Builders of small robots and assembly machines need a 200 W AC servo motor that runs from the 200 V three-phase servo drive in their cabinet. It starts and stops all day in oily, splashed workshops, and must still know its position, turns included, after a power cut. The drive holds the fuses and the overload trip. We plan 60,000 motors a year.

The motor must fit the usual 60 mm square machine face: four M5 screws on a 70 mm circle, driven from the motor's side, and a 50 h7 pilot 3 mm high. The shaft is 14 h6 and stands 30 mm out, with a keyway 5 wide, 3 deep and 20 long, and an M5 end thread 8 mm deep. Two short leads end in M23 connectors: six-way for power, 17-way for position data (RS-485, 5 V, 3.6 V battery).

We wind, press, machine, mould, paint and assemble electronics ourselves. Regular suppliers offer castings, forgings, sintered parts, extrusions, rubber, springs, magnets, bearings and plating.

| Target | Value |
|---|---|
| Continuous torque | 0.637 N m at 3000 rpm, 2.1 A |
| Peak torque | 1.91 N m at 6.5 A |
| Top speed | 5000 rpm |
| Shaft load | 245 N across, 5 mm from the tip; 74 N along, either way |
| Bearing life at those loads, 3000 rpm | 30,000 h |
| Rotor inertia | at most 0.15 × 10⁻⁴ kg m² |
| Position | 65,536 steps a turn |
| Length behind the mounting face | at most 110 mm |
| Height above the shaft axis, without leads | at most 50 mm |
| Mass with connectors | at most 1.3 kg |
| Protection | IP55, except the shaft opening |
| Surroundings | 40 °C air, bolted to a metal plate |
| Factory cost | at most €75 |

---

**What the shaft has to carry**

Power fixes the torque: 200 W / 314 rad/s = 0.637 N m. The hard mechanical case is 245 N near the shaft's tip. With bearing centres 5.5 and 68.35 mm behind the mounting face, the load hangs 30.5 mm in front of the first. The front bearing then takes 245 × 93.35 / 62.85 = 364 N, the rear one 119 N. Bending in the 15 mm journal is 245 × 30.5 / 331 = 23 MPa, or 69 if notches triple it; C45 steel bears about 250 in bending fatigue. The 14 mm end runs on to the mounting face and bears 245 × 25 / 269 = 23 MPa there. A step up to 15 mm in front of the cover would leave a pulley at most 27 of the 30 mm.

**A slim rotor with one ring magnet**

An outer rotor would give torque at a larger radius. But a 50 mm magnet ring, 2.9 mm thick and 32 long, weighs 103 g and has 0.57 × 10⁻⁴ kg m² by itself, almost four times the limit. So the rotor runs inside. Its 23 mm ring weighs 44 g and adds 0.045 × 10⁻⁴.

Eight separate magnets would need a sleeve or a sure bond for each, and the air gap is only 0.4 mm. One radial neodymium ring holds itself together: at 5000 rpm its rim moves at 6 m/s, a hoop stress near 0.3 MPa, where the material bears about 80. It is glued to the shaft's 17 mm barrel. Peak torque shears that bond at 1910 / 8.5 / 1709 = 0.13 MPa. Twelve teeth and eight poles cog every 15 degrees, so the poles are skewed by 15.

**Twelve teeth wound one by one**

A one-piece core has to be wound through its slot openings. Here these are 1.4 mm, too narrow for a needle that carries 0.57 mm wire. Separate teeth are wound in the open, then closed into a ring and welded along their backs. Each carries 65 turns, four coils in series per phase, in star.

At 0.35 N m/A warm, rated torque needs 0.637 / 0.35 = 1.8 A. At 2.1 A and 2.05 ohm a phase the copper loses 3 × 2.1² × 2.05 = 27 W, more when hot. At 5000 rpm the line voltage generated is √3 × 0.35 × 524 / 3 = 106 V of the 200 V; the winding's resistance and inductance take more under load.

Moulded PBT caps cover the tooth ends. Polyester film lines the slots and stands 2.3 mm past the steel.

**A housing in three pieces**

A flange and barrel cast as one would save a joint. But 1 degree of draft over 52 mm of bore is 0.9 mm a side, and turning it away opens porous metal just where the core must be gripped. The barrel is therefore a 6063 extrusion between two A380 die castings. Aluminium also keeps the mass down.

The frame is bored 0.08 mm smaller than the 54 mm core. At 85 °C it has outgrown the steel by 11 × 10⁻⁶ × 54 × 65 = 0.04 mm, so half the grip remains. At 180 °C the core drops in freely. Four M3 × 60 screws run from behind through holes in the extrusion and leave the mounting face unbroken. The body's corners are cut back round the M5 heads.

In 40 °C air the frame may come near 82 °C, which can burn a hand. Each side therefore carries a hot-surface sign, and the manual must ask the machine's builder for a guard where hands can reach.

**The shaft is located at the encoder end**

If the front bearing held the shaft, the aluminium housing would outgrow it by 11 × 10⁻⁶ × 63 × 65 = 0.045 mm at the encoder, over a fifth of its 0.2 mm optical gap. So the rear 6201 is clamped by a steel retainer, and the front 6202 slides. A wave washer pushes the front ring rearwards with 90 N. Against a 74 N pull, 16 N still seats the shaft.

Pushed inwards, the rear bearing takes 164 N along and 119 N across: about 0.56 × 119 + 1.75 × 164 = 354 N equivalent. With a 6.9 kN rating that gives (6900 / 354)³ = 7400 million turns, or 41,000 h. The front one comes out alike. That is fatigue alone: the grease's life near 82 °C has to be worked out with the bearings' maker.

**Position without a second set of bearings**

The casting round the rear bearing ends 77 mm behind the face, which leaves 33 mm. A packaged multi-turn encoder, about 40 mm long, and its coupling do not fit, and would take a large share of the €75. The motor's own bearings therefore carry a glass disc on a stainless hub. An LED shines through a slit plate and the disc onto a photodiode array.

One step at the 13 mm track is 81.7 / 65,536 mm = 1.25 µm. The disc is centred to 0.003 mm on the turning shaft before it is bonded; that error is still 2.4 steps. A shim sets the optical gap. A small magnet on the hub is there for a battery-fed circuit to count turns. That circuit, its sensor and the RS-485 driver aren't in the model yet and must be added to the board.

**Two leads, two outlets**

The power lead leaves forwards from a moulded block on top. Its phases end in a plug that passes a window in the frame to a ring-shaped connection board, so nothing is soldered in the closed motor. The window gives the plug room for a stack one sheet too long or short. A crimped sleeve between two ribs takes pull and twist, and the earth core has the most slack. The encoder lead enters the rear cover from above and is held by a screwed clamp. Rubber bushes, gaskets and liquid gasket close the joints.

**What 60,000 a year allows**

The cores need 46 million sheets a year, which calls for a progressive die that interlocks and counts them. The castings get draft and cored pockets, and only their fits and mating faces are turned. Retainer, front cover and lead clamp are stamped from DC01. The shaft is cold-formed near to shape, then turned and ground. The hub is turned. Caps, outlet block and encoder cover are moulded in flame-retardant PBT-GF30, and the encoder support in PPS-GF40, which grows and creeps little when warm. Bearings, magnets, optics, wave washer, sockets, connectors, signs and screws are bought.

**Order of assembly and service**

1. Wind the teeth, close and weld the ring, solder on the board, varnish, and drop it into the hot frame.
2. Clamp the rear bearing in its bracket, then bolt flange, frame and bracket together.
3. Slide the rotor in from the front. The 23 mm magnet passes the 35 mm bearing bore. Add the wave washer and cover.
4. Fit the power lead and outlet block.
5. Build and set the encoder, plug in its lead, and close the cover. Stick the hot-surface signs on the frame.

The encoder cover lifts on the slack of its wires, so the board can be changed. A new disc needs centring again. The sealed housing is not meant to be opened in the field.

**Check against the brief**

| Target | Verdict |
|---|---|
| 0.637 N m at 2.1 A | To be tested; 0.73 estimated warm |
| 1.91 N m at 6.5 A | To be tested; 2.0 estimated, a thin margin |
| 5000 rpm | 106 of 200 V generated; the drop under load has to be worked out, then tested |
| 245 N and 74 N | Met: 23 MPa in the shaft; the nominal preload is 16 N above the thrust, a thin margin that heat cuts to 12; the spring's tolerance has to be worked out |
| 30,000 h | Met in fatigue by calculation, 41,000 h; not shown for the grease |
| Inertia | About 0.12 × 10⁻⁴ estimated; to be tested |
| 65,536 steps | Met as resolution; accuracy to be tested |
| Position and turns after a power cut | Not shown: the turn counter must be drawn, then tested on the battery alone |
| Interfaces | Met in size: pilot 50 h7 × 3, holes on 70 mm, end thread M5 × 8; the 14 h6 runs the full 30 mm. RS-485 not shown: its driver must be drawn, then tested |
| Length 110 mm | Met, 96.5 |
| Height 50 mm | Met, 44 over the lead's bush |
| Mass 1.3 kg | Not sure yet: 1.1 to 1.2 kg estimated; to be weighed |
| IP55 | To be tested; the shaft opening has no seal |
| 40 °C air | To be tested, also starting and stopping all day; frame near 82 °C estimated, which can burn a hand: hence the signs on both sides, and the guard that the manual must ask for where hands can reach |
| €75 | Not costed; parts and the disc's centring must be priced before release; the bearingless encoder, castings and stampings serve it |

Weak spots that I accept:

- The power socket clears the bearing retainer by 0.74 mm, and by 0.24 on a stack one sheet too long.
- The frame is 0.8 mm thick between the screw holes and the rear spigot bore, less at its chamfer.
- Centring every disc under a microscope costs time.
- The winding has no temperature sensor, so it relies on the drive's overload calculation.

One that I do not accept: without power the shaft turns freely, so a robot's arm can drop. Axes that gravity moves need a version with a spring-applied brake for at least 1.27 N m, twice the rated torque, so that it also stops an arm in motion; its fit in the 13.5 mm of length left, its inertia, its mass and its cost have to be worked out.

**Falling arms**

On axes that gravity moves, the need to hold still without power is missed: the model that follows has no brake. This holds up the release for those axes only.

design.py (build123d, millimetres) builds the pieces and their assembly, and ends with product, the parts list, where each made piece names the folder of its shop programs. Its other words: bodies: what moves as one, the first standing still; joins: how the copies of a body hold; joints: a tree, each at 0 in the pose drawn; flexible: thin and springy; cables: drawn only; order: each copy with the way it comes from, and how far; show: about six seconds of the product at work; stands: false if it is held, hung or bolted down; mounted: what a wall, door or bench holds; carries: the load of its use; yearly: how many are made in a year; spec: the ratings, loads, sizes and flows of such a product; drives: what moves each axis; tools: tool points with their payload. Part 1 of 2:

FILE: design.py
"""AC servo motor, 200 W, 200 V, 3000 rpm, 60 mm flange, with a 16-bit absolute encoder."""

import math

from build123d import *


# Motor pieces are drawn about the shaft's axis: z is the depth behind the mounting face, y is up.

# ---- Standard faces: 60 mm servo flange, pilot 50 h7, shaft 14 h6 with a DIN 6885 keyway
SIDE = 60
CORNER_R = 5
PLATE_T = 6
MOUNT_CIRCLE = 70
MOUNT_HOLE_D = 5.5  # for M5
PILOT_D = 50
PILOT_H = 3
RECESS_D = 48
SHAFT_D = 14
SHAFT_OUT = 30
KEYWAY_W = 5
KEYWAY_DEPTH = 3
KEYWAY_L = 20
KEYWAY_ANGLE = 32
END_THREAD = 5
END_THREAD_L = 8
END_SINK_D = 6

# ---- Shop allowances
DRAFT = 1.5  # outer walls of castings and covers
POCKET_DRAFT = 3
LEAD_IN = 0.4
EDGE = 0.3
SPIGOT_PLAY = 0.05
GLUE_PLAY = 0.04
TIGHT = 0.01
JOURNAL_TIGHT = 0.002  # j5
RELIEF_W = 1.3
RELIEF_DEPTH = 0.2
GASKET_T = 1
GASKET_GAP = 0.8
PITCH = {2: 0.4, 2.5: 0.45, 3: 0.5, 5: 0.8}
TAP_DRILL = {2: 1.6, 2.5: 2.05, 3: 2.5, 5: 4.2}
CLEARANCE = {2: 2.4, 2.5: 2.9, 3: 3.4}

# ---- Body
RELIEF_X = 19.5  # the corners are cut back to here, for the mounting screws
EAR_R = 1.5
FRAME_Z = 11
BRACKET_Z = 63.5
MOTOR_L = 69
BODY_L = 96.5
EAR_HOLE = (15.5, 26)
VOID_D = 3.5
FRONT_SPIGOT_D = 53
REAR_SPIGOT_D = 55.4
SPIGOT_WALL = 1
SPIGOT_L = 2
FLANGE_POCKET = (22.1, 4.2, 6.5, 92)  # middle radius, width, depth, arc
FLANGE_HUB_D = 38.4
LAND_SINK = 2.4  # room for the coils' ends, over the front screws' bosses
EAR_POCKET = (4.6, 6.5)  # diameter, depth
POCKET_R = 1
MOAT = (46.8, 2.5)  # cored round the rear bearing's hub: diameter, depth
BRACKET_HUB_D = 37.8
LUG = (24, 6.8)  # reach as cast, width
DOWEL_D = 2.5
DOWEL_L = 6
DOWEL_TIGHT = 0.02
DOWEL_AT = (11.5, -27.5)
TIE_THREAD = 3
TIE_L = 60
TIE_THREAD_L = 7
TIE_SINK_D = 6
TIE_SINK = 3.2
HEAT_MARK = (25, 2, 0.1)  # the sign on each side of the frame: edge, corner radius, thickness

# ---- Bearings: bore, outside, width. The rear one is clamped both ways, the front one slides; each lasts 41,000 h at the rated loads
FRONT_BEARING = (15, 35, 11)  # 6202
REAR_BEARING = (12, 32, 10)  # 6201
BEARING_NIP = 0.15  # the rear outer ring stands proud of its seat, so that the retainer clamps it
RETAINER = (48, 28.5, 1.21)  # outside, hole, thickness
SHIELD_ROOM_D = 27
SHIELD_ROOM = 0.5
WAVE_OD = 34.6
WAVE_ID = 29
WAVE_T = 0.5
WAVE_H = 1.7  # fitted, 2.7 free: 90 N, more than the rated 74 N of thrust

# ---- Front cover
COVER_T = 0.76
COVER_D = 47.5
COVER_BORE = 15
COVER_CUP_D = 35.2  # inside, round the wave washer
COVER_CROWN_D = 30
COVER_CROWN_H = 0.5
COVER_CROWN_SLOPE = 42
COVER_BEND_R = 0.5
COVER_SCREW_CIRCLE = 42.5
COVER_THREAD = 2
COVER_SCREW_L = 5
COVER_THREAD_L = 5

# ---- Stator: 12 teeth, four coils in series, in star, 2.05 ohm a phase. With the magnet at 100 C it gives 0.73 N m at 2.1 A and 2.0 N m at 6.5 A
TEETH = 12
STATOR_D = 54
SHRINK_FIT = 0.08  # half of it is left with the frame at 85 C
SEAT_OVERRUN = 2
STATOR_BORE = 23.8
STACK_Z = 18
SHEET_T = 0.5
SHEETS = 64
TOOTH_W = 4
YOKE_Y = 23.8
SHOE_W = 4.8
SHOE_Y = 12.2
NECK_Y = 12.5
ROOT_R = 0.3
RIB_CIRCLE_R = 25.8
RIB_R = 0.55
RIB_PLAY = 0.05
SEAM_CHAMFER = 0.3  # sinks the weld under the core's back
INTERLOCK = (1, 0.25)  # half-sheared pegs: diameter, height
INTERLOCKS = [(0, 15), (0, 22.3)]
PILOT_HOLE_D = 1.5
PILOT_HOLE_AT = (0, 25)
BACK_GROOVE = (2.6, 0.7)  # width, depth
CORE_PIN = (2.5, 4)  # keys the core in the frame: diameter, length
CORE_PIN_AT = (26.35, 45)  # radius of its tip, z
FILM_T = 0.25
FILM_GAP = 0.02
FILM_OVERHANG = 2.3  # with its thickness, 2.5 of creepage to the core
FILM_LAP = 1.5
CAP_DRAFT = 0.6
CAP_R = 26.1
CAP_ARC = 27  # clears the next segment's rib
CAP_PEG = (1.4, 1.5)
BRIDGE = (2.7, 0.8)  # height, edge radius
INNER_WALL_H = 3.8
OUTER_WALL_H = 4.8
PIP = (1.6, 1.2, 6.6)  # the board's rest: width, depth, height
PIN_CIRCLE_R = 24.95
PIN_D = 0.8
PIN_L = 5.8  # ends under the power plug's key
PIN_DEPTH = 3
WIRE_D = 0.5  # 0.57 over its grade 2 enamel
TURNS = 65  # in five layers; the liner has room for 69
COIL_BUILD = 3.1  # room for six layers
RING_BOARD = (52.6, 20, 0.8)  # outside, hole, thickness; its socket clears the retainer on a stack that is a sheet too long
PIN_HOLE_D = 1.1
PHASE_PITCH = 3.96
PHASE_PAD_Y = 13
PHASE_HOLE_D = 1
POWER_SOCKET = (13, 9.5, 4)  # three ways, side entry
POWER_SOCKET_Y = 21.5  # its mouth
POWER_PLUG = (11.5, 17, 2.6)
POWER_PLUG_DEPTH = 7

# ---- Rotor: one ring magnet, whose 8 poles are skewed by 15 degrees against cogging
BARREL_D = 17
ROTOR_D = 23
MAGNET_BORE = 17.2  # an elastic adhesive takes up the barrel's growth
SHAFT_STEP_Z = 0  # the 14 h6 runs on to the mounting face
FRONT_SHOULDER_D = 19
REAR_SHOULDER_D = 16
STUB_D = 8
STUB_END = 81.5
HUB_THREAD = 3
HUB_THREAD_L = 7.5

# ---- Power outlet
POWER_LEAD_D = 7
POWER_LEAD_H = 5
BLOCK_Z = 30
BLOCK_W = 20
BLOCK_H = 11.5
BLOCK_FLAT = 10
BLOCK_BEVEL = 31
BLOCK_L = 33.2
BLOCK_WALL = 1.5
BLOCK_R = 1
BLOCK_SCREW = (6.2, 14.7)
BLOCK_THREAD = 2
BLOCK_SCREW_L = 10
BLOCK_SEAT_H = 7
BLOCK_SINK_D = 4.4
BLOCK_COLUMN_D = 6.4
BLOCK_FOOT_D = 4
GRIP_L = 4
GRIP_SQUEEZE = 0.5
BLOCK_RIB_T = 1.3
RIB_DRAFT = 1
WINDOW = (15.2, 4.3)  # length, width; the plug finds its socket on a stack that is a sheet too long or too short
EARTH_AT = (-5, 51.6)  # x, z
EARTH_THREAD = 3
EARTH_SCREW_L = 5
EARTH_LOOP_R = 3
TAG = (5.5, 0.7, 9)  # ring, thickness, reach
TAG_BARREL = (2.6, 1.3, 4.5)  # outside, bore, length
LOCK_WASHER = (6.2, 1.3, 0.8)  # DIN 127 B M3: outside, width, thickness
PLAIN_WASHER = (6, 3.2, 0.5)  # ISO 7092 M3: outside, bore, thickness; it keeps the earth screw's tip in the frame's wall, clear of a stack that is a sheet too long
LEAD_RING = (9.8, 6.4, 3.5)  # crimped to a hexagon on the jacket: across flats, bore, length
LEAD_RING_PLAY = 0.05
CORE_D = 1.5  # 0.5 mm2

# ---- Encoder
PLATFORM_D = 46.4
PLATFORM_Z = 75.5
BOSS_D = 32
BOSS_Z = 77.3
BOSS_BORE = 17
SHIM = (16, 0.2)  # outside and thickness, picked to set the optical gap
HUB_D = 13
HUB_FOOT = (15.5, 1.5)  # clamps the rear inner ring: diameter, length
OPTICAL_GAP = 0.2  # more than the rear bearing's end play
HUB_FLOOR = (82, 85)
HUB_SINK_D = 6
HUB_SCREW_L = 10
DISC = (30, 8.4, 1)  # outside, bore, thickness; the bore stays clear of the hub, so that the pattern can be centred
COUNT_MAGNET = (12, 3)
TRACK_R = 13
SLIT_PLATE = (6, 5, 1)
SLIT_Z = 84.6
SLIT_TRAVEL = 0.2  # each way on its seat, for setting it
DECK_Z = 85.1
DECK_BORE = 19
SKIRT_PLAY = 0.1
SUPPORT_WALL = 1.5
SUPPORT_DRAFT = 1
FOOT_CIRCLE_R = 20.4
FOOT = (5.4, 2)  # width, thickness
FOOT_ANGLE = 60
FOOT_THREAD = 2.5
FOOT_SCREW_L = 6
FOOT_THREAD_L = 5.5
PEG = (2, 1.5)
PEG_HOLE = (2.2, 2)
PILLAR_CIRCLE_R = 18.8
PILLAR_D = 5.2
PILLAR_PILOT = (1.85, 7)
PILLAR_CORE = (2.4, 7)
BOARD_PEG = (1.5, 3)
BOARD_PEG_ANGLE = 150
BOARD_PEG_PLAY = 0.03
PEG_RIB_W = 2.6
LED_Z = 79.8
LED_CAN = (4.7, 3, 1.2)  # TO-46: diameter, length, lens
LED_RIM = (5.4, 0.3)
LED_LEG = (0.45, 2.54, 2, 19.3)  # wire, pitch, drop, radius at which it rises
LED_SLEEVE_D = 6.6
APERTURE_D = 3.4
LEG_NOTCH_W = 6.2
LEG_CHANNEL_DEPTH = 1.2
LEG_GUIDE = (5.2, 3.6, 1.4)  # width, height, reach beyond the legs
LEG_FUNNEL = (1.3, 1)
LED_SOCKET = (4.2, 2.5)  # height, grip on the legs
BOARD_Z = 88.1
BOARD = (44, 14, 1.6)  # outside, hole, thickness
BOARD_SCREW = (2.2, 8)
BOARD_HOLE_D = 2.4
LEG_HOLE_D = 0.7
SENSOR = (4, 0.9)
SOCKET = (10.75, 4.05, 4.25)  # JST GH, six ways, side entry
SOCKET_Y = 19.75  # its mouth
PLUG = (8.75, 5.7, 3.2)
PLUG_DEPTH = 3.2
PLUG_PITCH = 1.25
WAYS = 6
SIGNAL_WIRE_D = 0.9

# ---- Encoder cover: an octagon with the lead's outlet on top
ROOM_FLAT = 26
ROOM_DIAGONAL = 23.6
HUMP_HALF = 8
HUMP_TOP = 36.5
HOOD_WALL = 2
HOOD_CORNER_R = 2
HOOD_END_R = 3
ROOT_FILLET = 0.6  # inside corners of mouldings
HOOD_FLANGE_T = 4
HOOD_RIM = 4
GASKET_W = 3
HOOD_THREAD = 3
HOOD_SCREW_L = 10
HOOD_KEY_AT = (28, 11.8)  # a peg that lets the cover on one way only
ENCODER_LEAD_D = 6
BUSH_Z = 85
BUSH_HOLE_D = 9.6  # the lead's plug passes it
BUSH_SQUEEZE = 0.35  # a side
BUSH_FLANGE = (12.4, 1.5)
BUSH_LIP = (11.4, 2)
BUSH_TAIL = (8, 6)
CLAMP = (15, 5, 1.21)  # length, width, thickness
CLAMP_HOLE_D = 2.3
CLAMP_Y = 31.1
CLAMP_GAP = 4.8  # squeezes the jacket by a fifth
CLAMP_SCREW_X = 5.1
CLAMP_BOSS_W = 4.6
CLAMP_PILOT = (1.85, 11)
CRADLE_T = 1.6
LOOP_R = 2.8  # the wires' slack, so that the cover lifts clear of their plug

# ---- M23 cable connectors with pins
SHELL_D = 23
SHELL_BORE = 20.5
SHELL_NOSE_L = 12
SHELL_COLLAR_D = 26
SHELL_L = 17
INSERT_Z = 12
GRIP_D = 27
GRIP_SEAM_Z = 35
CONNECTOR_L = 51
GRIP_FLATS = (25, 22, 30)  # across, from, to
CONTACT_CIRCLE_R = 7
CONTACT_L = 13
CONTACT_TIP_Z = 2
SIGNAL_CONTACT_D = 1
POWER_CONTACT_D = 2
SIGNAL_CONTACTS = (120, 150, 180, 210, 345, 15)
POWER_CONTACTS = (30, 90, 150, 270)

# ---- Worked-out sizes
HALF = SIDE / 2
FRONT_SEAT_Z = FRONT_BEARING[2]
STACK_L = SHEETS * SHEET_T
STACK_END = STACK_Z + STACK_L
SEAT_END = STACK_END + SEAT_OVERRUN
TOOTH_ANGLE = 360 / TEETH
PIN_ANGLE = TOOTH_ANGLE / 4
SECTOR_SLOPE = math.tan(math.radians(TOOTH_ANGLE / 2))
COIL_X = TOOTH_W / 2 + FILM_T
COIL_Y = (NECK_Y + FILM_T, YOKE_Y - FILM_T)
RING_BOARD_Z = STACK_END + PIP[2]
WINDOW_Z = RING_BOARD_Z + RING_BOARD[2] + POWER_SOCKET[2] / 2
LEAD_RING_Y = BLOCK_WALL + GRIP_L + BLOCK_RIB_T + LEAD_RING_PLAY
BLOCK_RIBS = (BLOCK_WALL + GRIP_L, LEAD_RING_Y + LEAD_RING[2] + LEAD_RING_PLAY)
COLUMN_Y = BLOCK_RIBS[1] + BLOCK_RIB_T / 2
MOAT_Z = MOTOR_L - MOAT[1]
REAR_BEARING_Z = BRACKET_Z - BEARING_NIP
REAR_SEAT_Z = REAR_BEARING_Z + REAR_BEARING[2]
STUB_Z = REAR_SEAT_Z - SHIM[1]
HUB_Z = REAR_SEAT_Z + SHIM[1]
DISC_Z = SLIT_Z + SLIT_PLATE[2] + OPTICAL_GAP
HUB_END = DISC_Z + DISC[2] + COUNT_MAGNET[1]
BOARD_TOP = BOARD_Z + BOARD[2]
HUMP_ROOF = HUMP_TOP + HOOD_WALL - (BUSH_Z - MOTOR_L) * math.tan(math.radians(DRAFT))
CLAMP_Z = BUSH_Z - CLAMP_GAP / 2
ON_FLOOR = (Align.CENTER, Align.CENTER, Align.MIN)
HANGING = (Align.CENTER, Align.CENTER, Align.MAX)


def polar(radius, angle):
    return radius * math.cos(math.radians(angle)), radius * math.sin(math.radians(angle))


def ring(radius, count, first):
    return [polar(radius, first + k * 360 / count) for k in range(count)]


def quarters(x, y):
    return [(x, y), (y, -x), (-x, -y), (-y, x)]


MOUNT_HOLES = ring(MOUNT_CIRCLE / 2, 4, 45)
COVER_HOLES = ring(COVER_SCREW_CIRCLE / 2, 3, 90)
TIE_HOLES = quarters(*EAR_HOLE)
HOOD_HOLES = quarters(-EAR_HOLE[0], EAR_HOLE[1])
FOOT_HOLES = ring(FOOT_CIRCLE_R, 3, FOOT_ANGLE)
PILLARS = ring(PILLAR_CIRCLE_R, 3, 0)
PEG_AT = (0, FOOT_CIRCLE_R)
LUGS = [Rot(0, 0, math.degrees(math.atan2(y, x))) for x, y in (*FOOT_HOLES, PEG_AT)]
BOARD_PEGS = ring(PILLAR_CIRCLE_R, 2, BOARD_PEG_ANGLE)
CLAMP_HOLES = [(side * CLAMP_SCREW_X, CLAMP_Y) for side in (-1, 1)]
TOOTH_PINS = [polar(PIN_CIRCLE_R, 90 + side * PIN_ANGLE) for side in (-1, 1)]
PHASE_PADS = [(k * PHASE_PITCH, PHASE_PAD_Y) for k in (1, 0, -1)]
LEG_HOLES = [(side * LED_LEG[1] / 2, -LED_LEG[3]) for side in (-1, 1)]
BLOCK_HOLES = [(side * BLOCK_SCREW[0], BLOCK_SCREW[1]) for side in (-1, 1)]


# ---------------------------------------------------------------- Sketches
def outline(corners, plane=Plane.XY):
    """A face through corners (x, y) or (x, y, radius)."""
    turning = sum(a[0] * b[1] - a[1] * b[0] for a, b in zip(corners, corners[1:] + corners[:1]))
    with BuildSketch(plane) as face:
        with BuildLine():
            Polyline([c[:2] for c in (corners if turning > 0 else corners[::-1])], close=True)
        make_face()
        for x, y, radius in (c for c in corners if len(c) > 2):
            fillet(face.vertices().sort_by_distance((x, y, 0))[0], radius)
    return face.sketch


def level(z):
    return Plane.XY.offset(z)


def downward(z):
    return Plane((0, 0, z), x_dir=(1, 0, 0), z_dir=(0, 0, -1))


def half_section(corners):
    """A face through corners (radius, z), to be revolved about z."""
    return outline(corners, Plane.XZ)


def body_corners(hump=False):
    """The body's section: a square with relieved corners, and the encoder outlet's ear on top."""
    relief_r = MOUNT_HOLES[0][0] - RELIEF_X
    first = [(RELIEF_X, HALF, EAR_R), (RELIEF_X, RELIEF_X, relief_r), (HALF, RELIEF_X, EAR_R)]
    corners = [(*quarters(x, y)[k], r) for k in range(4) for x, y, r in first]
    if hump:
        x, top, r = HUMP_HALF + HOOD_RIM, HUMP_TOP + HOOD_RIM, HOOD_CORNER_R + HOOD_WALL
        corners += [(-x, HALF, EAR_R), (-x, top, r), (x, top, r), (x, HALF, EAR_R)]
    return corners


def hood_corners(grow):
    """The room in the encoder cover, widened by grow."""
    flat, diagonal, hump = ROOM_FLAT + grow, (ROOM_DIAGONAL + grow) * math.sqrt(2), HUMP_HALF + grow
    r, hollow = HOOD_CORNER_R + grow, HOOD_RIM + 1 - grow
    right = [(hump, HUMP_TOP + grow, r), (hump, diagonal - hump, hollow), (flat, diagonal - flat, r), (flat, flat - diagonal, r), (diagonal - flat, -flat, r)]
    return right + [(-x, y, radius) for x, y, radius in reversed(right)]


def box_corners(x0, x1, y0, y1, *radius):
    return [(x0, y0, *radius), (x1, y0, *radius), (x1, y1, *radius), (x0, y1, *radius)]


def flap_corners(inset):
    """The open side of a coil, inset from its liner's long flap: along the joint between two segments, then straight to the yoke."""
    shift, flat, low = FILM_GAP + inset / math.cos(math.radians(TOOTH_ANGLE / 2)), COIL_X + COIL_BUILD + FILM_T - inset, NECK_Y + inset
    return [(low * SECTOR_SLOPE - shift, low), (flat, (flat + shift) / SECTOR_SLOPE), (flat, COIL_Y[1] - FILM_GAP)]


def cover_corners():
    """The front cover's inner and outer face, each from the bore to the rim."""
    t, r, slope = COVER_T, COVER_BEND_R, math.radians(COVER_CROWN_SLOPE)
    crown, run, shift = COVER_CROWN_D / 2, COVER_CROWN_H / math.tan(slope), t * math.tan(slope / 2)
    cup, seat, top = COVER_CUP_D / 2, -WAVE_H, -WAVE_H - COVER_CROWN_H
    inner = [(COVER_BORE / 2, top), (crown - shift, top, r), (crown + run - shift, seat, r + t), (cup, seat, r), (cup, t, r + t), (COVER_D / 2, t)]
    outer = [(COVER_BORE / 2, top - t), (crown, top - t, r + t), (crown + run, seat - t, r), (cup + t, seat - t, r + t), (cup + t, 0, r), (COVER_D / 2, 0)]
    return inner, outer


def lamination_corners():
    """The slot side of a segment, from the shoe's tip to the joint."""
    tip_y = math.sqrt((STATOR_BORE / 2) ** 2 - (SHOE_W / 2) ** 2)
    return [(SHOE_W / 2, tip_y), (SHOE_W / 2, SHOE_Y), (TOOTH_W / 2, NECK_Y), (TOOTH_W / 2, YOKE_Y), (YOKE_Y * SECTOR_SLOPE, YOKE_Y), polar(STATOR_D / 2, 90 - TOOTH_ANGLE / 2)]


# ---------------------------------------------------------------- Features
def drafted(corners, z, height, angle=DRAFT):
    """An extrusion that narrows away from z; it hangs below z if height is negative."""
    with BuildPart() as prism:
        extrude(outline(corners, level(z)), height, dir=(0, 0, 1))
        draft(prism.faces().filter_by(Plane.XY, reverse=True), level(z) if height > 0 else downward(z), angle)
    return prism.part


def drilled_depth(thread, length):
    return length + 4 * PITCH[thread]


def blind_hole(d, depth):
    """A drilled hole that runs along -z from the origin and ends in the drill's point."""
    with BuildPart() as hole:
        revolve(half_section([(0, 0), (d / 2, 0), (d / 2, -depth), (0, -depth - 0.18 * d)]), Axis.Z)
    return hole.part


def tapped_hole(thread, length):
    with BuildPart() as hole:
        add(blind_hole(TAP_DRILL[thread], drilled_depth(thread, length)))
        Cylinder(thread / 2, length, align=HANGING)
    return hole.part


def cored_pocket(z, middle, width, depth, arc):
    """A curved, drafted pocket centred on +x; it opens at z and runs along -z."""
    with BuildPart() as pocket:
        with BuildSketch(downward(z)):
            SlotArc(CenterArc((0, 0), middle, -arc / 2, arc, mode=Mode.PRIVATE), width)
        extrude(amount=depth, taper=POCKET_DRAFT)
        fillet(pocket.faces().sort_by(Axis.Z)[0].edges(), POCKET_R)
    return pocket.part


def peg(d, height, angle, radius=0):
    """A drafted round post that stands on z = 0."""
    with BuildPart() as post:
        Cone(d / 2, d / 2 - height * math.tan(math.radians(angle)), height, align=ON_FLOOR)
        if radius:
            fillet(post.edges().sort_by(Axis.Z)[-1], radius)
    return post.part


def outlet_body(inset, base):
    """The outlet block's outer shape, shrunk by inset. x runs across, y to the rear, z up from the frame."""
    slope = math.radians(BLOCK_BEVEL)
    top, flat = BLOCK_H - inset, BLOCK_FLAT / 2 - inset * math.tan(slope / 2)
    eaves = top - (BLOCK_W - flat) * math.tan(slope)
    with BuildPart() as block:
        add(drafted(box_corners(inset - BLOCK_W / 2, BLOCK_W / 2 - inset, inset, BLOCK_L - inset, BLOCK_R), base, BLOCK_H))
        roof = outline([(-BLOCK_W, -1), (BLOCK_W, -1), (BLOCK_W, eaves), (flat, top), (-flat, top), (-BLOCK_W, eaves)], Plane.XZ)
        extrude(roof, BLOCK_L, dir=(0, 1, 0), mode=Mode.INTERSECT)
    return block.part


def outlet_notch(length):
    """The drafted arch in which the power lead passes the block's front wall and its ribs."""
    r = POWER_LEAD_D / 2 + 0.1
    foot = r + POWER_LEAD_H * math.tan(math.radians(POCKET_DRAFT))
    with BuildPart() as notch:
        with BuildSketch(Plane.XZ):
            with BuildLine():
                Polyline((-r, POWER_LEAD_H), (-foot, 0), (foot, 0), (r, POWER_LEAD_H))
                ThreePointArc((r, POWER_LEAD_H), (0, POWER_LEAD_H + r - 0.1), (-r, POWER_LEAD_H))
            make_face()
        extrude(amount=-length)
    return notch.part


def hood_body(grow, end):
    """The encoder cover's drafted cup: its outside, or the room in it."""
    with BuildPart() as cup:
        add(drafted(hood_corners(grow), MOTOR_L, end - MOTOR_L))
        fillet(cup.faces().sort_by(Axis.Z)[-1].edges(), HOOD_END_R - HOOD_WALL + grow)
    return cup.part


def support_section():
    """The encoder support's skirt and deck: corners of the inside, then of the outside."""
    lean = math.tan(math.radians(SUPPORT_DRAFT))
    bore, under = (BOSS_D + SKIRT_PLAY) / 2, DECK_Z - SUPPORT_WALL
    inside = [(DECK_BORE / 2, under), (bore - (under - BOSS_Z) * lean, under, ROOT_FILLET), (bore, BOSS_Z), (bore, PLATFORM_Z + LEAD_IN), (bore + LEAD_IN, PLATFORM_Z)]
    outside = [(bore + SUPPORT_WALL, PLATFORM_Z), (bore + SUPPORT_WALL - (DECK_Z - PLATFORM_Z) * lean, DECK_Z, 0.5), (DECK_BORE / 2 + SUPPORT_WALL * lean, DECK_Z)]
    return inside, outside


def leg_notch():
    """The notch in the support's skirt through which the LED's legs come out."""
    return drafted(box_corners(-LEG_NOTCH_W / 2, LEG_NOTCH_W / 2, -LED_LEG[3] - 2 * LEG_GUIDE[2], -TRACK_R), PLATFORM_Z, LED_Z - PLATFORM_Z, POCKET_DRAFT)


def leg_channel():
    """The channel cast across the bracket's boss, which keeps the LED's bare legs clear of it."""
    floor, half = BOSS_Z - LEG_CHANNEL_DEPTH, LEG_NOTCH_W / 2
    mouth = half + (LED_Z - floor) * math.tan(math.radians(POCKET_DRAFT))
    with BuildPart() as channel:
        extrude(outline([(-half, floor, POCKET_R), (half, floor, POCKET_R), (mouth, LED_Z), (-mouth, LED_Z)], Plane.XZ), PLATFORM_D / 2, dir=(0, -1, 0))
    return channel.part


def bracket_hub(top):
    """The drafted hub round the rear bearing, with a lug under each of the encoder support's feet."""
    with BuildPart() as hub:
        with BuildSketch(level(MOAT_Z)) as plan:
            Circle(BRACKET_HUB_D / 2)
            with Locations(*LUGS):
                Rectangle(*LUG, align=(Align.MIN, Align.CENTER))
            Circle(LUG[0], mode=Mode.INTERSECT)
            fillet(plan.vertices().filter_by(lambda v: abs(v.Y) > 1e-6 and math.hypot(v.X, v.Y) < FOOT_CIRCLE_R), POCKET_R)
        extrude(amount=top - MOAT_Z)
        draft(hub.faces().filter_by(Plane.XY, reverse=True), level(MOAT_Z), POCKET_DRAFT)
    return hub.part


# ---------------------------------------------------------------- Housing
def flange_body():
    """The flange before it is drilled."""
    pilot, recess, seat = PILOT_D / 2 - TIGHT / 2, RECESS_D / 2, FRONT_BEARING[1] / 2 + TIGHT / 2
    spigot, bore, end = (FRONT_SPIGOT_D - SPIGOT_PLAY) / 2, FRONT_SPIGOT_D / 2 - SPIGOT_WALL, FRAME_Z + SPIGOT_L
    hub, sunk = FLANGE_HUB_D / 2, FRAME_Z - LAND_SINK
    land_groove = [(hub, FRAME_Z), (hub + 0.2, sunk, POCKET_R / 2), (bore - 0.2, sunk, POCKET_R), (bore, FRAME_Z)]
    with BuildPart() as flange:
        add(drafted(box_corners(-HALF, HALF, -HALF, HALF, CORNER_R), PLATE_T, -PLATE_T))
        add(drafted(body_corners(), PLATE_T, FRAME_Z - PLATE_T))  # neck
        revolve(half_section([(0, 0), (pilot, 0), (pilot, LEAD_IN - PILOT_H), (pilot - LEAD_IN, -PILOT_H), (0, -PILOT_H)]), Axis.Z)
        revolve(half_section([(bore, FRAME_Z), (spigot, FRAME_Z), (spigot, end - EDGE), (spigot - EDGE, end), (bore + 0.1, end)]), Axis.Z)
        with PolarLocations(0, 3, 30):
            add(cored_pocket(FRAME_Z, *FLANGE_POCKET), mode=Mode.SUBTRACT)
        revolve(half_section(land_groove), Axis.Z, mode=Mode.SUBTRACT)
        with Locations(*[Location((x, y, FRAME_Z), (180, 0, 0)) for x, y in HOOD_HOLES]):
            add(peg(*EAR_POCKET, POCKET_DRAFT, POCKET_R), mode=Mode.SUBTRACT)
        bores = [(0, -PILOT_H), (recess, -PILOT_H), (recess, COVER_T), (seat + LEAD_IN, COVER_T), (seat, COVER_T + LEAD_IN), (seat, FRAME_Z), (0, FRAME_Z)]
        revolve(half_section(bores), Axis.Z, mode=Mode.SUBTRACT)
    return flange.part


def make_flange():
    with BuildPart() as flange:
        add(flange_body())
        with Locations(*MOUNT_HOLES):
            Cylinder(MOUNT_HOLE_D / 2, PLATE_T, align=ON_FLOOR, mode=Mode.SUBTRACT)
        with Locations(*[Location((x, y, COVER_T), (180, 0, 0)) for x, y in COVER_HOLES]):
            add(tapped_hole(COVER_THREAD, COVER_THREAD_L), mode=Mode.SUBTRACT)
        with Locations(*[(x, y, FRAME_Z) for x, y in TIE_HOLES]):
            add(tapped_hole(TIE_THREAD, TIE_THREAD_L), mode=Mode.SUBTRACT)
        with Locations((*DOWEL_AT, FRAME_Z)):
            add(blind_hole(DOWEL_D - DOWEL_TIGHT, DOWEL_L / 2 + 1), mode=Mode.SUBTRACT)
    return flange.part


def make_frame():
    front, seat, rear = FRONT_SPIGOT_D / 2, (STATOR_D - SHRINK_FIT) / 2, REAR_SPIGOT_D / 2
    bore = [(0, FRAME_Z), (front + LEAD_IN, FRAME_Z), (front, FRAME_Z + LEAD_IN), (front, STACK_Z), (seat + RELIEF_DEPTH, STACK_Z), (seat + RELIEF_DEPTH, STACK_Z + RELIEF_W),
            (seat, STACK_Z + RELIEF_W), (seat, SEAT_END), (rear, SEAT_END + 2 * (rear - seat)), (rear, BRACKET_Z - LEAD_IN), (rear + LEAD_IN, BRACKET_Z), (0, BRACKET_Z)]
    top = Plane((0, HALF, 0), x_dir=(1, 0, 0), z_dir=(0, -1, 0))
    with BuildPart() as frame:
        with BuildSketch(level(FRAME_Z)):
            add(outline(body_corners()))
            with Locations(*TIE_HOLES, *HOOD_HOLES):
                Circle(VOID_D / 2, mode=Mode.SUBTRACT)
        extrude(amount=BRACKET_Z - FRAME_Z)
        revolve(half_section(bore), Axis.Z, mode=Mode.SUBTRACT)
        with BuildSketch(top):
            with Locations((0, WINDOW_Z)):
                SlotOverall(*WINDOW)
            with Locations((0, CORE_PIN_AT[1])):
                Circle((CORE_PIN[0] - DOWEL_TIGHT) / 2)
            with Locations(*[(x, BLOCK_Z + y) for x, y in BLOCK_HOLES]):
                Circle(BLOCK_THREAD / 2)
            with Locations(EARTH_AT):
                Circle(EARTH_THREAD / 2)
        extrude(amount=HALF / 4, mode=Mode.SUBTRACT)
        with Locations(Location((*DOWEL_AT, FRAME_Z), (180, 0, 0)), (*DOWEL_AT, BRACKET_Z)):
            add(blind_hole(DOWEL_D + 0.1, DOWEL_L / 2 + 1), mode=Mode.SUBTRACT)
    return frame.part


def bracket_body():
    """The rear bracket before it is drilled."""
    nose, spigot, inner = BRACKET_Z - SPIGOT_L, (REAR_SPIGOT_D - SPIGOT_PLAY) / 2, REAR_SPIGOT_D / 2 - SPIGOT_WALL
    moat, platform, boss = MOAT[0] / 2, PLATFORM_D / 2, BOSS_D / 2
    seat, relief = (REAR_BEARING[1] + GLUE_PLAY / 2) / 2, REAR_SEAT_Z - RELIEF_W
    bore = [(0, BRACKET_Z), (seat + LEAD_IN, BRACKET_Z), (seat, BRACKET_Z + LEAD_IN), (seat, relief), (seat + RELIEF_DEPTH, relief), (seat + RELIEF_DEPTH, REAR_SEAT_Z), (SHIELD_ROOM_D / 2, REAR_SEAT_Z),
            (SHIELD_ROOM_D / 2, REAR_SEAT_Z + SHIELD_ROOM), (BOSS_BORE / 2, REAR_SEAT_Z + SHIELD_ROOM), (BOSS_BORE / 2, BOSS_Z), (0, BOSS_Z)]
    with BuildPart() as pockets:
        revolve(half_section([(0, MOAT_Z), (moat - 0.2, MOAT_Z), (moat, MOTOR_L), (0, MOTOR_L)]), Axis.Z)
        add(bracket_hub(PLATFORM_Z), mode=Mode.SUBTRACT)
        fillet(pockets.edges().group_by(Axis.Z)[0], 0.8 * POCKET_R)
    with BuildPart() as bracket:
        add(drafted(body_corners(hump=True), MOTOR_L, BRACKET_Z - MOTOR_L))
        revolve(half_section([(inner, nose), (spigot - EDGE, nose), (spigot, nose + EDGE), (spigot, BRACKET_Z), (inner, BRACKET_Z)]), Axis.Z)
        add(pockets.part, mode=Mode.SUBTRACT)
        add(bracket_hub(PLATFORM_Z))
        revolve(half_section(box_corners(platform, HALF, MOTOR_L, PLATFORM_Z)), Axis.Z, mode=Mode.SUBTRACT)
        revolve(half_section([(0, PLATFORM_Z), (boss, PLATFORM_Z), (boss, BOSS_Z - EDGE), (boss - EDGE, BOSS_Z), (0, BOSS_Z)]), Axis.Z)
        revolve(half_section(bore), Axis.Z, mode=Mode.SUBTRACT)
        add(leg_channel(), mode=Mode.SUBTRACT)
    return bracket.part


def make_rear_bracket():
    with BuildPart() as bracket:
        add(bracket_body())
        with Locations(*[(x, y, MOTOR_L) for x, y in TIE_HOLES]):
            CounterBoreHole(CLEARANCE[TIE_THREAD] / 2, TIE_SINK_D / 2, TIE_SINK, MOTOR_L - BRACKET_Z)
        with Locations(*[(x, y, MOTOR_L) for x, y in HOOD_HOLES]):
            Hole(HOOD_THREAD / 2, MOTOR_L - BRACKET_Z)
        with Locations(*[(x, y, PLATFORM_Z) for x, y in FOOT_HOLES]):
            Cylinder(TAP_DRILL[FOOT_THREAD] / 2, PLATFORM_Z - BRACKET_Z, align=HANGING, mode=Mode.SUBTRACT)
        with Locations(*[(x, y, z) for x, y in FOOT_HOLES for z in (BRACKET_Z + FOOT_THREAD_L, PLATFORM_Z)]):
            Cylinder(FOOT_THREAD / 2, FOOT_THREAD_L, align=HANGING, mode=Mode.SUBTRACT)
        with Locations((*PEG_AT, PLATFORM_Z), (*HOOD_KEY_AT, MOTOR_L)):
            add(blind_hole(*PEG_HOLE), mode=Mode.SUBTRACT)
        with Locations(Location((*DOWEL_AT, BRACKET_Z), (180, 0, 0))):
            add(blind_hole(DOWEL_D - DOWEL_TIGHT, DOWEL_L / 2 + 1), mode=Mode.SUBTRACT)
    return bracket.part


def make_bearing_retainer():
    outside, hole, thickness = RETAINER
    with BuildPart() as retainer:
        with BuildSketch():
            Circle(outside / 2)
            Circle(hole / 2, mode=Mode.SUBTRACT)
            with Locations(*FOOT_HOLES):
                Circle(CLEARANCE[FOOT_THREAD] / 2, mode=Mode.SUBTRACT)
        extrude(amount=thickness)
    return retainer.part


def make_front_cover():
    inner, outer = cover_corners()
    with BuildPart() as cover:
        revolve(half_section(inner + outer[::-1]), Axis.Z)
        with Locations(*COVER_HOLES):
            Hole(CLEARANCE[COVER_THREAD] / 2)
    return cover.part


# ---------------------------------------------------------------- Stator
def lamination_blank():
    right = lamination_corners()
    left = [(-x, y) for x, y in right]
    width, depth = BACK_GROOVE
    with BuildPart() as blank:
        with BuildSketch() as segment:
            with BuildLine():
                Polyline(right)
                ThreePointArc(right[-1], (0, STATOR_D / 2), left[-1])
                Polyline(left[::-1])
                ThreePointArc(left[0], (0, STATOR_BORE / 2), right[0])
            make_face()
            fillet(segment.vertices().filter_by(lambda v: abs(abs(v.X) - TOOTH_W / 2) < 1e-6), ROOT_R)
            chamfer([segment.vertices().sort_by(Axis.X)[k] for k in (0, -1)], SEAM_CHAMFER)
            with Locations(polar(RIB_CIRCLE_R, 90 + TOOTH_ANGLE / 2)):
                Circle(RIB_R)
            with Locations(polar(RIB_CIRCLE_R, 90 - TOOTH_ANGLE / 2)):
                Circle(RIB_R + RIB_PLAY, mode=Mode.SUBTRACT)
            with Locations((0, STATOR_D / 2)):
                RectangleRounded(width, 2 * depth, ROOT_R, mode=Mode.SUBTRACT)
            with Locations(PILOT_HOLE_AT):
                Circle(PILOT_HOLE_D / 2, mode=Mode.SUBTRACT)
        extrude(amount=SHEET_T)
    return blank.part


def make_lamination():
    """Its two pegs are pressed into the pits of the next sheet."""
    d, height = INTERLOCK
    with BuildPart() as lamination:
        add(lamination_blank())
        with Locations(*INTERLOCKS):
            Cylinder(d / 2, height, align=ON_FLOOR, mode=Mode.SUBTRACT)
            with Locations((0, 0, SHEET_T)):
                Cylinder(d / 2, height, align=ON_FLOOR)
    return lamination.part


def make_end_lamination():
    """Pierced where the others have pegs, it parts one stack from the next."""
    with BuildPart() as lamination:
        add(lamination_blank())
        with Locations(*INTERLOCKS):
            Hole(INTERLOCK[0] / 2)
    return lamination.part


def make_insulator():
    """The cap on one end of a tooth; z = 0 lies on the stack's end."""
    flank, tip, (height, edge_r), (pip_w, pip_d, pip_h) = TOOTH_W / 2, STATOR_BORE / 2, BRIDGE, PIP
    (x, y), pip_y = polar(CAP_R, 90 - CAP_ARC / 2), YOKE_Y + 0.1
    with BuildPart() as insulator:
        with BuildSketch():
            with BuildLine():
                Polyline((-x, y), (-x * YOKE_Y / y, YOKE_Y), (x * YOKE_Y / y, YOKE_Y), (x, y))
                ThreePointArc((x, y), (0, CAP_R), (-x, y))
            make_face()
        extrude(amount=OUTER_WALL_H, dir=(0, 0, 1))
        draft(insulator.faces().filter_by(Plane.XY, reverse=True), Plane.XY, CAP_DRAFT)
        bridge = [(-flank, 0), (flank, 0), (flank, height, edge_r), (-flank, height, edge_r)]
        extrude(outline(bridge, Plane.XZ.offset(-NECK_Y)), pip_y - NECK_Y, dir=(0, 1, 0))
        add(drafted(box_corners(-flank, flank, tip, COIL_Y[0]), 0, INNER_WALL_H, CAP_DRAFT))
        add(drafted(box_corners(-pip_w / 2, pip_w / 2, pip_y, pip_y + pip_d), OUTER_WALL_H, pip_h - OUTER_WALL_H, CAP_DRAFT))
        with Locations(PILOT_HOLE_AT):
            Cone(CAP_PEG[0] / 2 - 0.05, CAP_PEG[0] / 2, CAP_PEG[1], align=HANGING)
        with Locations(*[(x, y, OUTER_WALL_H) for x, y in TOOTH_PINS]):
            Cylinder((PIN_D + GLUE_PLAY) / 2, PIN_DEPTH, align=HANGING, mode=Mode.SUBTRACT)
    return insulator.part


def make_slot_liner():
    """Film that wraps one side of a coil; its flaps are folded shut after winding, and part it from the next phase. z = 0 is the stack's middle."""
    flank, lap_x, lap_y = TOOTH_W / 2, COIL_X + COIL_BUILD + FILM_T + FILM_GAP, COIL_Y[1] - FILM_LAP
    outside = [(lap_x + FILM_T, lap_y), (lap_x + FILM_T, YOKE_Y), (flank, YOKE_Y, ROOT_R), (flank, NECK_Y, ROOT_R), *flap_corners(0)]
    inside = [(lap_x, lap_y), (lap_x, COIL_Y[1]), (COIL_X, COIL_Y[1]), (COIL_X, COIL_Y[0]), *flap_corners(FILM_T)]
    with BuildPart() as liner:
        extrude(outline(outside + inside[::-1]), STACK_L / 2 + FILM_OVERHANG, both=True)
    return liner.part


def make_coil():
    """One tooth's winding, with both ends wrapped round their pins; z = 0 is the stack's middle."""
    half_l, bend, wrap_z = STACK_L / 2 + BRIDGE[0], BRIDGE[0] - FILM_OVERHANG, STACK_L / 2 + OUTER_WALL_H
    with BuildPart() as coil:
        for x, y in flap_corners(FILM_T):
            build = x - COIL_X
            with BuildSketch(Plane.XZ.offset(-y)):
                RectangleRounded(2 * x, 2 * (half_l + build), bend + build)
        loft(ruled=True)
        with BuildSketch(Plane.XZ):
            RectangleRounded(2 * COIL_X, 2 * half_l, bend)
        extrude(amount=-STATOR_D / 2, mode=Mode.SUBTRACT)
        for x, y in TOOTH_PINS:
            over = wrap_z + 0.7 * WIRE_D
            with BuildSketch(Plane.XZ.offset(WIRE_D - COIL_Y[1])), Locations((x, over)):
                Circle(WIRE_D / 2)
            extrude(amount=COIL_Y[1] - WIRE_D - y + (PIN_D + WIRE_D) / 2)
            with BuildSketch(level(wrap_z)), Locations((x, y)):
                Circle(PIN_D / 2 + WIRE_D)
                Circle(PIN_D / 2, mode=Mode.SUBTRACT)
            extrude(amount=1.4 * WIRE_D)
    return coil.part


def make_connection_board():
    outside, hole, thickness = RING_BOARD
    with BuildPart() as board:
        with BuildSketch():
            Circle(outside / 2)
            Circle(hole / 2, mode=Mode.SUBTRACT)
            with PolarLocations(PIN_CIRCLE_R, 2 * TEETH, PIN_ANGLE):
                Circle(PIN_HOLE_D / 2, mode=Mode.SUBTRACT)
            with Locations(*PHASE_PADS):
                Circle(PHASE_HOLE_D / 2, mode=Mode.SUBTRACT)
        extrude(amount=thickness)
    return board.part


# ---------------------------------------------------------------- Rotor
def shaft_diameters():
    """Ground sizes: output end h6, both journals j5, the encoder's stub g6."""
    return SHAFT_D - TIGHT / 2, FRONT_BEARING[0] + JOURNAL_TIGHT, REAR_BEARING[0] + JOURNAL_TIGHT, STUB_D - TIGHT


def make_shaft():
    out, front, rear, stub = (d / 2 for d in shaft_diameters())
    shoulder, barrel, neck = FRONT_SHOULDER_D / 2, BARREL_D / 2, REAR_SHOULDER_D / 2
    seat, w, cut = FRONT_SEAT_Z, RELIEF_W, RELIEF_DEPTH
    profile = [(0, -SHAFT_OUT), (out - LEAD_IN, -SHAFT_OUT), (out, LEAD_IN - SHAFT_OUT), (out, SHAFT_STEP_Z), (front, SHAFT_STEP_Z + 2 * (front - out)),
               (front, seat - w), (front - cut, seat - w), (front - cut, seat), (shoulder, seat), (shoulder, STACK_Z),
               (barrel, STACK_Z), (barrel, STACK_END), (neck, STACK_END + barrel - neck), (neck, REAR_BEARING_Z), (rear - cut, REAR_BEARING_Z), (rear - cut, REAR_BEARING_Z + w), (rear, REAR_BEARING_Z + w),
               (rear, STUB_Z - LEAD_IN), (rear - LEAD_IN, STUB_Z), (stub - cut, STUB_Z), (stub - cut, STUB_Z + w), (stub, STUB_Z + w), (stub, STUB_END - LEAD_IN), (stub - LEAD_IN, STUB_END), (0, STUB_END)]
    keyway_floor = Plane((0, SHAFT_D / 2 - KEYWAY_DEPTH, -SHAFT_OUT), x_dir=(0, 0, 1), z_dir=(0, 1, 0))
    with BuildPart() as shaft:
        revolve(half_section(profile), Axis.Z)
        with BuildSketch(keyway_floor):
            SlotOverall(2 * KEYWAY_L, KEYWAY_W)
        extrude(amount=KEYWAY_DEPTH, mode=Mode.SUBTRACT)
        with Locations(Location((0, 0, -SHAFT_OUT), (180, 0, 0))):
            add(tapped_hole(END_THREAD, END_THREAD_L), mode=Mode.SUBTRACT)
            Cone(0, END_SINK_D / 2, END_SINK_D / 2 * math.sqrt(3), align=HANGING, mode=Mode.SUBTRACT)
        with Locations((0, 0, STUB_END)):
            add(tapped_hole(HUB_THREAD, HUB_THREAD_L), mode=Mode.SUBTRACT)
            Cone(0, STUB_D / 4, STUB_D / 4 * math.sqrt(3), align=HANGING, mode=Mode.SUBTRACT)  # centre
    return shaft.part


# ---------------------------------------------------------------- Power outlet
def make_outlet_block():
    """Two ribs trap the lead's ring against pull and push; the roof and the frame hold its flats against twist."""
    (x, y), r = BLOCK_SCREW, BLOCK_COLUMN_D / 2
    with BuildPart() as ribs:
        for front in BLOCK_RIBS:
            add(drafted(box_corners(-BLOCK_W, BLOCK_W, front, front + BLOCK_RIB_T), BLOCK_H, -BLOCK_H, RIB_DRAFT))
        add(outlet_notch(BLOCK_L), mode=Mode.SUBTRACT)
    with BuildPart() as room:
        add(outlet_body(BLOCK_WALL, GASKET_GAP))
        fillet([e for e in room.edges() if e.bounding_box().min.Z > BLOCK_H / 3], ROOT_FILLET)
        add(ribs.part, mode=Mode.SUBTRACT)
        for side in (1, -1):
            column = [(side * (x - r), COLUMN_Y), (side * BLOCK_W, COLUMN_Y), (side * BLOCK_W, y + r), (side * (x - r), y + r, r - 0.1)]
            add(drafted(column, BLOCK_H, -BLOCK_H), mode=Mode.SUBTRACT)
    with BuildPart() as block:
        add(outlet_body(0, GASKET_GAP))
        fillet([e for e in block.edges() if e.bounding_box().min.Z > BLOCK_H / 2], EDGE)
        add(room.part, mode=Mode.SUBTRACT)
        add(outlet_notch(2 * BLOCK_WALL), mode=Mode.SUBTRACT)
        with Locations(*BLOCK_HOLES):
            Cylinder(BLOCK_FOOT_D / 2, GASKET_GAP, align=ON_FLOOR)  # stops the gasket's squeeze
            Cone(CLEARANCE[BLOCK_THREAD] / 2, CLEARANCE[BLOCK_THREAD] / 2 - 0.1, BLOCK_SEAT_H, align=ON_FLOOR, mode=Mode.SUBTRACT)
        with Locations(*[(x, y, BLOCK_SEAT_H) for x, y in BLOCK_HOLES]):
            Cone(BLOCK_SINK_D / 2, BLOCK_SINK_D / 2 + 0.1, BLOCK_H - BLOCK_SEAT_H, align=ON_FLOOR, mode=Mode.SUBTRACT)
    return block.part


def make_outlet_gasket():
    """A flat seal that also rings both screws, with the power lead's bush on it; drawn unsqueezed."""
    inner, (x, y), r = BLOCK_W / 2 - BLOCK_WALL, BLOCK_SCREW, BLOCK_COLUMN_D / 2
    with BuildPart() as gasket:
        add(outlet_body(BLOCK_WALL - GRIP_SQUEEZE, GASKET_T))
        add(drafted(box_corners(-BLOCK_W, BLOCK_W, BLOCK_WALL, BLOCK_WALL + GRIP_L), GASKET_T, BLOCK_H), mode=Mode.INTERSECT)
        with BuildSketch():
            add(outline(box_corners(-BLOCK_W / 2, BLOCK_W / 2, 0, BLOCK_L, BLOCK_R)))
            add(outline(box_corners(-inner, inner, BLOCK_WALL + GRIP_L, BLOCK_L - BLOCK_WALL, BLOCK_R)), mode=Mode.SUBTRACT)
            for side in (1, -1):
                add(outline([(side * (x - r), y - r, r - 0.1), (side * inner, y - r), (side * inner, y + r), (side * (x - r), y + r, r - 0.1)]))
            with Locations(*BLOCK_HOLES):
                Circle(BLOCK_FOOT_D / 2 + 0.05, mode=Mode.SUBTRACT)
        extrude(amount=GASKET_T)
        with BuildSketch(Plane.XZ), Locations((0, POWER_LEAD_H)):
            Circle(POWER_LEAD_D / 2)
        extrude(amount=-BLOCK_L, mode=Mode.SUBTRACT)
    return gasket.part

# ---------------------------------------------------------------- Encoder
def make_encoder_support():
    inside, outside = support_section()
    led, side, root, toe = (0, -TRACK_R), FOOT[0] / 2, (BOSS_D + SUPPORT_WALL) / 2, FOOT_CIRCLE_R + FOOT[0] / 2
    foot = [(root, -side), (toe, -side, side - 0.2), (toe, side, side - 0.2), (root, side)]
    with BuildPart() as support:
        revolve(half_section(inside + outside), Axis.Z)
        with Locations(*LUGS):
            add(drafted(foot, PLATFORM_Z, FOOT[1], SUPPORT_DRAFT))
        with Locations((*PEG_AT, PLATFORM_Z)):
            Cone(PEG[0] / 2 - 0.1, PEG[0] / 2, PEG[1], align=HANGING)
        with Locations(*[(x, y, PLATFORM_Z) for x, y in PILLARS]):
            add(peg(PILLAR_D, BOARD_Z - PLATFORM_Z, SUPPORT_DRAFT))
            add(peg(*PILLAR_CORE, SUPPORT_DRAFT), mode=Mode.SUBTRACT)
        with Locations(*[Location((x, y, BOARD_Z), (180, 0, 0)) for x, y in PILLARS]):
            add(peg(*PILLAR_PILOT, SUPPORT_DRAFT / 2), mode=Mode.SUBTRACT)
        with Locations(*[(x, y, PLATFORM_Z) for x, y in FOOT_HOLES]):
            Cylinder(CLEARANCE[FOOT_THREAD] / 2, FOOT[1], align=ON_FLOOR, mode=Mode.SUBTRACT)
        with PolarLocations(0, 2, BOARD_PEG_ANGLE):
            add(drafted(box_corners(root, PILLAR_CIRCLE_R + PEG_RIB_W / 2, -PEG_RIB_W / 2, PEG_RIB_W / 2, ROOT_FILLET), PLATFORM_Z, BOARD_Z - PLATFORM_Z, SUPPORT_DRAFT))
        with Locations(*[(x, y, BOARD_Z) for x, y in BOARD_PEGS]):
            add(peg(*BOARD_PEG, SUPPORT_DRAFT / 2, LEAD_IN))
        width, height, reach = LEG_GUIDE
        add(drafted(box_corners(-width / 2, width / 2, -LED_LEG[3] - reach, -BOSS_D / 2, ROOT_FILLET), LED_Z, height, SUPPORT_DRAFT))
        with Locations(*[(x, y, LED_Z) for x, y in LEG_HOLES]):
            Cone(LEG_FUNNEL[0] / 2, LEG_FUNNEL[1] / 2, height, align=ON_FLOOR, mode=Mode.SUBTRACT)
        half = LED_SLEEVE_D / 2
        sleeve = [(-half, half - TRACK_R, half - 0.1), (half, half - TRACK_R, half - 0.1), (half, -BOSS_D / 2 - 0.3), (-half, -BOSS_D / 2 - 0.3)]
        add(drafted(sleeve, DECK_Z - SUPPORT_WALL, LED_Z - DECK_Z + SUPPORT_WALL, SUPPORT_DRAFT))
        with Locations((*led, LED_Z)):
            add(peg(LED_CAN[0] + 0.15, LED_CAN[1] + LED_CAN[2], SUPPORT_DRAFT / 2), mode=Mode.SUBTRACT)
            add(peg(APERTURE_D, SLIT_Z - LED_Z, SUPPORT_DRAFT), mode=Mode.SUBTRACT)
        with Locations((*led, SLIT_Z)):
            Box(SLIT_PLATE[0] + 2 * SLIT_TRAVEL, SLIT_PLATE[1] + 2 * SLIT_TRAVEL, DECK_Z - SLIT_Z, align=ON_FLOOR, mode=Mode.SUBTRACT)
        add(leg_notch(), mode=Mode.SUBTRACT)
    return support.part


def hub_diameters():
    """The nose under the count magnet, and the bore on the shaft's stub."""
    return STUB_D - GLUE_PLAY, STUB_D + TIGHT


def make_encoder_hub():
    """Of ferritic stainless steel, which grows with heat nearly as the glass disc does."""
    (nose, bore), body, foot, hole = (d / 2 for d in hub_diameters()), HUB_D / 2, HUB_FOOT[0] / 2, CLEARANCE[HUB_THREAD] / 2
    profile = [(bore + EDGE, HUB_Z), (foot - EDGE, HUB_Z), (foot, HUB_Z + EDGE), (foot, HUB_Z + HUB_FOOT[1]), (body, HUB_Z + HUB_FOOT[1]), (body, DISC_Z),
               (nose, DISC_Z), (nose, HUB_END - EDGE), (nose - EDGE, HUB_END), (HUB_SINK_D / 2, HUB_END), (HUB_SINK_D / 2, HUB_FLOOR[1]), (hole, HUB_FLOOR[1]), (hole, HUB_FLOOR[0]),
               (bore, HUB_FLOOR[0]), (bore, HUB_Z + EDGE)]
    with BuildPart() as hub:
        revolve(half_section(profile), Axis.Z)
    return hub.part


def make_encoder_board():
    outside, hole, thickness = BOARD
    with BuildPart() as board:
        with BuildSketch():
            Circle(outside / 2)
            Circle(hole / 2, mode=Mode.SUBTRACT)
            with Locations(*PILLARS):
                Circle(BOARD_HOLE_D / 2, mode=Mode.SUBTRACT)
            with Locations(*BOARD_PEGS):
                Circle((BOARD_PEG[0] + BOARD_PEG_PLAY) / 2, mode=Mode.SUBTRACT)
            with Locations(*LEG_HOLES):
                Circle(LEG_HOLE_D / 2, mode=Mode.SUBTRACT)
        extrude(amount=thickness)
    return board.part


def make_encoder_cover():
    """Under its bush, the lead lies on a cradle between the two bosses of its clamp."""
    end, half = BODY_L - HOOD_WALL, CLAMP_BOSS_W / 2
    with BuildPart() as cover:
        add(drafted(body_corners(hump=True), MOTOR_L, HOOD_FLANGE_T))
        add(hood_body(HOOD_WALL, BODY_L))
        fillet(cover.faces().filter_by(Plane.XY).sort_by(Axis.Z)[1].inner_wires()[0].edges(), ROOT_FILLET)
        add(hood_body(0, end), mode=Mode.SUBTRACT)
        for side in (1, -1):
            inner, wall = side * (CLAMP_SCREW_X - half), side * (HUMP_HALF + HOOD_WALL / 4)
            boss = [(inner, CLAMP_Y - half, half / 2), (wall, CLAMP_Y - half), (wall, CLAMP_Y + half), (inner, CLAMP_Y + half, half / 2)]
            add(drafted(boss, end, CLAMP_Z - end, RIB_DRAFT))
        add(drafted(box_corners(-CLAMP_SCREW_X, CLAMP_SCREW_X, CLAMP_Y - CRADLE_T / 2, CLAMP_Y + CRADLE_T / 2), end, CLAMP_Z + CLAMP_GAP - end, RIB_DRAFT))
        with Locations(*[(x, y, CLAMP_Z) for x, y in CLAMP_HOLES]):
            add(peg(*CLAMP_PILOT, RIB_DRAFT / 2), mode=Mode.SUBTRACT)
        with Locations((*HOOD_KEY_AT, MOTOR_L)):
            Cone(PEG[0] / 2 - 0.1, PEG[0] / 2, PEG[1], align=HANGING)
        add(drafted(hood_corners(GASKET_W + 0.2), MOTOR_L, GASKET_GAP), mode=Mode.SUBTRACT)
        with Locations(*[(x, y, MOTOR_L) for x, y in HOOD_HOLES]):
            Cone(CLEARANCE[HOOD_THREAD] / 2, CLEARANCE[HOOD_THREAD] / 2 + 0.05, HOOD_FLANGE_T, align=ON_FLOOR, mode=Mode.SUBTRACT)
        with Locations(Location((0, HUMP_ROOF, BUSH_Z), (90, 0, 0))):
            Cylinder(BUSH_HOLE_D / 2, 3 * HOOD_WALL, mode=Mode.SUBTRACT)
    return cover.part


def make_lead_clamp():
    length, width, thickness = CLAMP
    with BuildPart() as clamp:
        with BuildSketch():
            RectangleRounded(length, width, thickness)
            with GridLocations(2 * CLAMP_SCREW_X, 0, 2, 1):
                Circle(CLAMP_HOLE_D / 2, mode=Mode.SUBTRACT)
        extrude(amount=thickness)
    return clamp.part


def make_cover_gasket():
    """Drawn unsqueezed: the cover's recess presses it by a fifth."""
    with BuildPart() as gasket:
        with BuildSketch():
            add(outline(hood_corners(GASKET_W)))
            add(outline(hood_corners(0)), mode=Mode.SUBTRACT)
        extrude(amount=GASKET_T)
    return gasket.part


def bush_corners():
    """The lead bush's outside, from its tail to its lip; z = 0 lies on the cover's roof."""
    neck, (flange_d, flange_t), (lip_d, lip_l), (tail_d, tail_l) = BUSH_HOLE_D / 2 + BUSH_SQUEEZE, BUSH_FLANGE, BUSH_LIP, BUSH_TAIL
    return [(tail_d / 2, tail_l), (neck, flange_t), (flange_d / 2 - 0.1, flange_t), (flange_d / 2, 0), (neck, 0), (neck, -HOOD_WALL), (lip_d / 2, -HOOD_WALL), (tail_d / 2, -HOOD_WALL - lip_l)]


def make_lead_bush():
    outside = bush_corners()
    with BuildPart() as bush:
        revolve(half_section([(ENCODER_LEAD_D / 2, outside[0][1]), *outside, (ENCODER_LEAD_D / 2, outside[-1][1])]), Axis.Z)
    return bush.part


# ---------------------------------------------------------------- Bought parts
PAN_HEADS = {2: (4, 1.6), 2.2: (4.2, 1.8), 2.5: (5, 2.1), 3: (5.6, 2.4)}  # ISO 7045: diameter, height
CAP_HEAD = (5.5, 3, 2.5)  # ISO 4762 M3: diameter, height, key


def make_pan_screw(d, length, tip=0.12):
    head, height = PAN_HEADS[d]
    with BuildPart() as screw:
        revolve(half_section([(0, -length), (d / 2 - min(tip, 0.4) * d, -length), (d / 2, tip * d - length), (d / 2, 0), (head / 2, 0), (head / 2, height, 0.55 * height), (0, height)]), Axis.Z)
        for plane in (Plane.XZ, Plane.YZ):
            wing = [(-0.3 * head, height), (0.3 * head, height), (0.1 * head, 0.3 * height), (-0.1 * head, 0.3 * height)]
            extrude(outline(wing, plane), 0.07 * head, both=True, mode=Mode.SUBTRACT)
    return screw.part


def make_cap_screw(d, length):
    head, height, key = CAP_HEAD
    with BuildPart() as screw:
        revolve(half_section([(0, -length), (0.38 * d, -length), (d / 2, 0.12 * d - length), (d / 2, 0), (head / 2, 0), (head / 2, height - EDGE), (head / 2 - EDGE, height), (0, height)]), Axis.Z)
        with BuildSketch(downward(height)):
            RegularPolygon(key / 2, 6, major_radius=False)
        extrude(amount=0.55 * height, mode=Mode.SUBTRACT)
    return screw.part


def make_pin(d, length):
    with BuildPart() as pin:
        Cylinder(d / 2, length, align=ON_FLOOR)
        chamfer(pin.edges().filter_by(GeomType.CIRCLE), d / 10)
    return pin.part


def make_tube(outside, bore, length, edge=0):
    with BuildPart() as tube:
        with BuildSketch():
            Circle(outside / 2)
            Circle(bore / 2, mode=Mode.SUBTRACT)
        extrude(amount=length)
        if edge:
            chamfer(tube.edges().filter_by(GeomType.CIRCLE), edge)
    return tube.part


def make_inner_ring(bore, outside, width):
    return make_tube(bore + 0.32 * (outside - bore), bore, width)


def make_outer_ring(bore, outside, width):
    """The outer ring with its balls and shields."""
    race = 0.16 * (outside - bore)
    with BuildPart() as outer:
        add(make_tube(outside, outside - 2 * race, width))
        with Locations((0, 0, EDGE)):
            add(make_tube(outside - race, bore + 2 * race + 0.1, width - 2 * EDGE))
    return outer.part


def make_wave_washer():
    wave = (WAVE_H - WAVE_T) / 2
    rims = [Edge.make_spline([(*polar(d / 2, a), wave + wave * math.cos(math.radians(3 * a))) for a in range(0, 360, 10)], periodic=True) for d in (WAVE_ID, WAVE_OD)]
    with BuildPart() as washer:
        extrude(Face.make_surface_from_curves(*rims), WAVE_T, dir=(0, 0, 1))
    return washer.part


def make_earth_tag():
    """A ring terminal, whose barrel is crimped on the earth core."""
    (ring_d, thickness, reach), (barrel, bore, length) = TAG, TAG_BARREL
    with BuildPart() as tag:
        with BuildSketch():
            Circle(ring_d / 2)
            Rectangle(reach, barrel, align=(Align.MIN, Align.CENTER))
            Circle(EARTH_THREAD / 2 + 0.1, mode=Mode.SUBTRACT)
        extrude(amount=thickness)
        with Locations(Location((reach, 0, thickness + barrel / 4 + 0.05), (0, -90, 0))):
            add(make_tube(barrel, bore, length))
    return tag.part
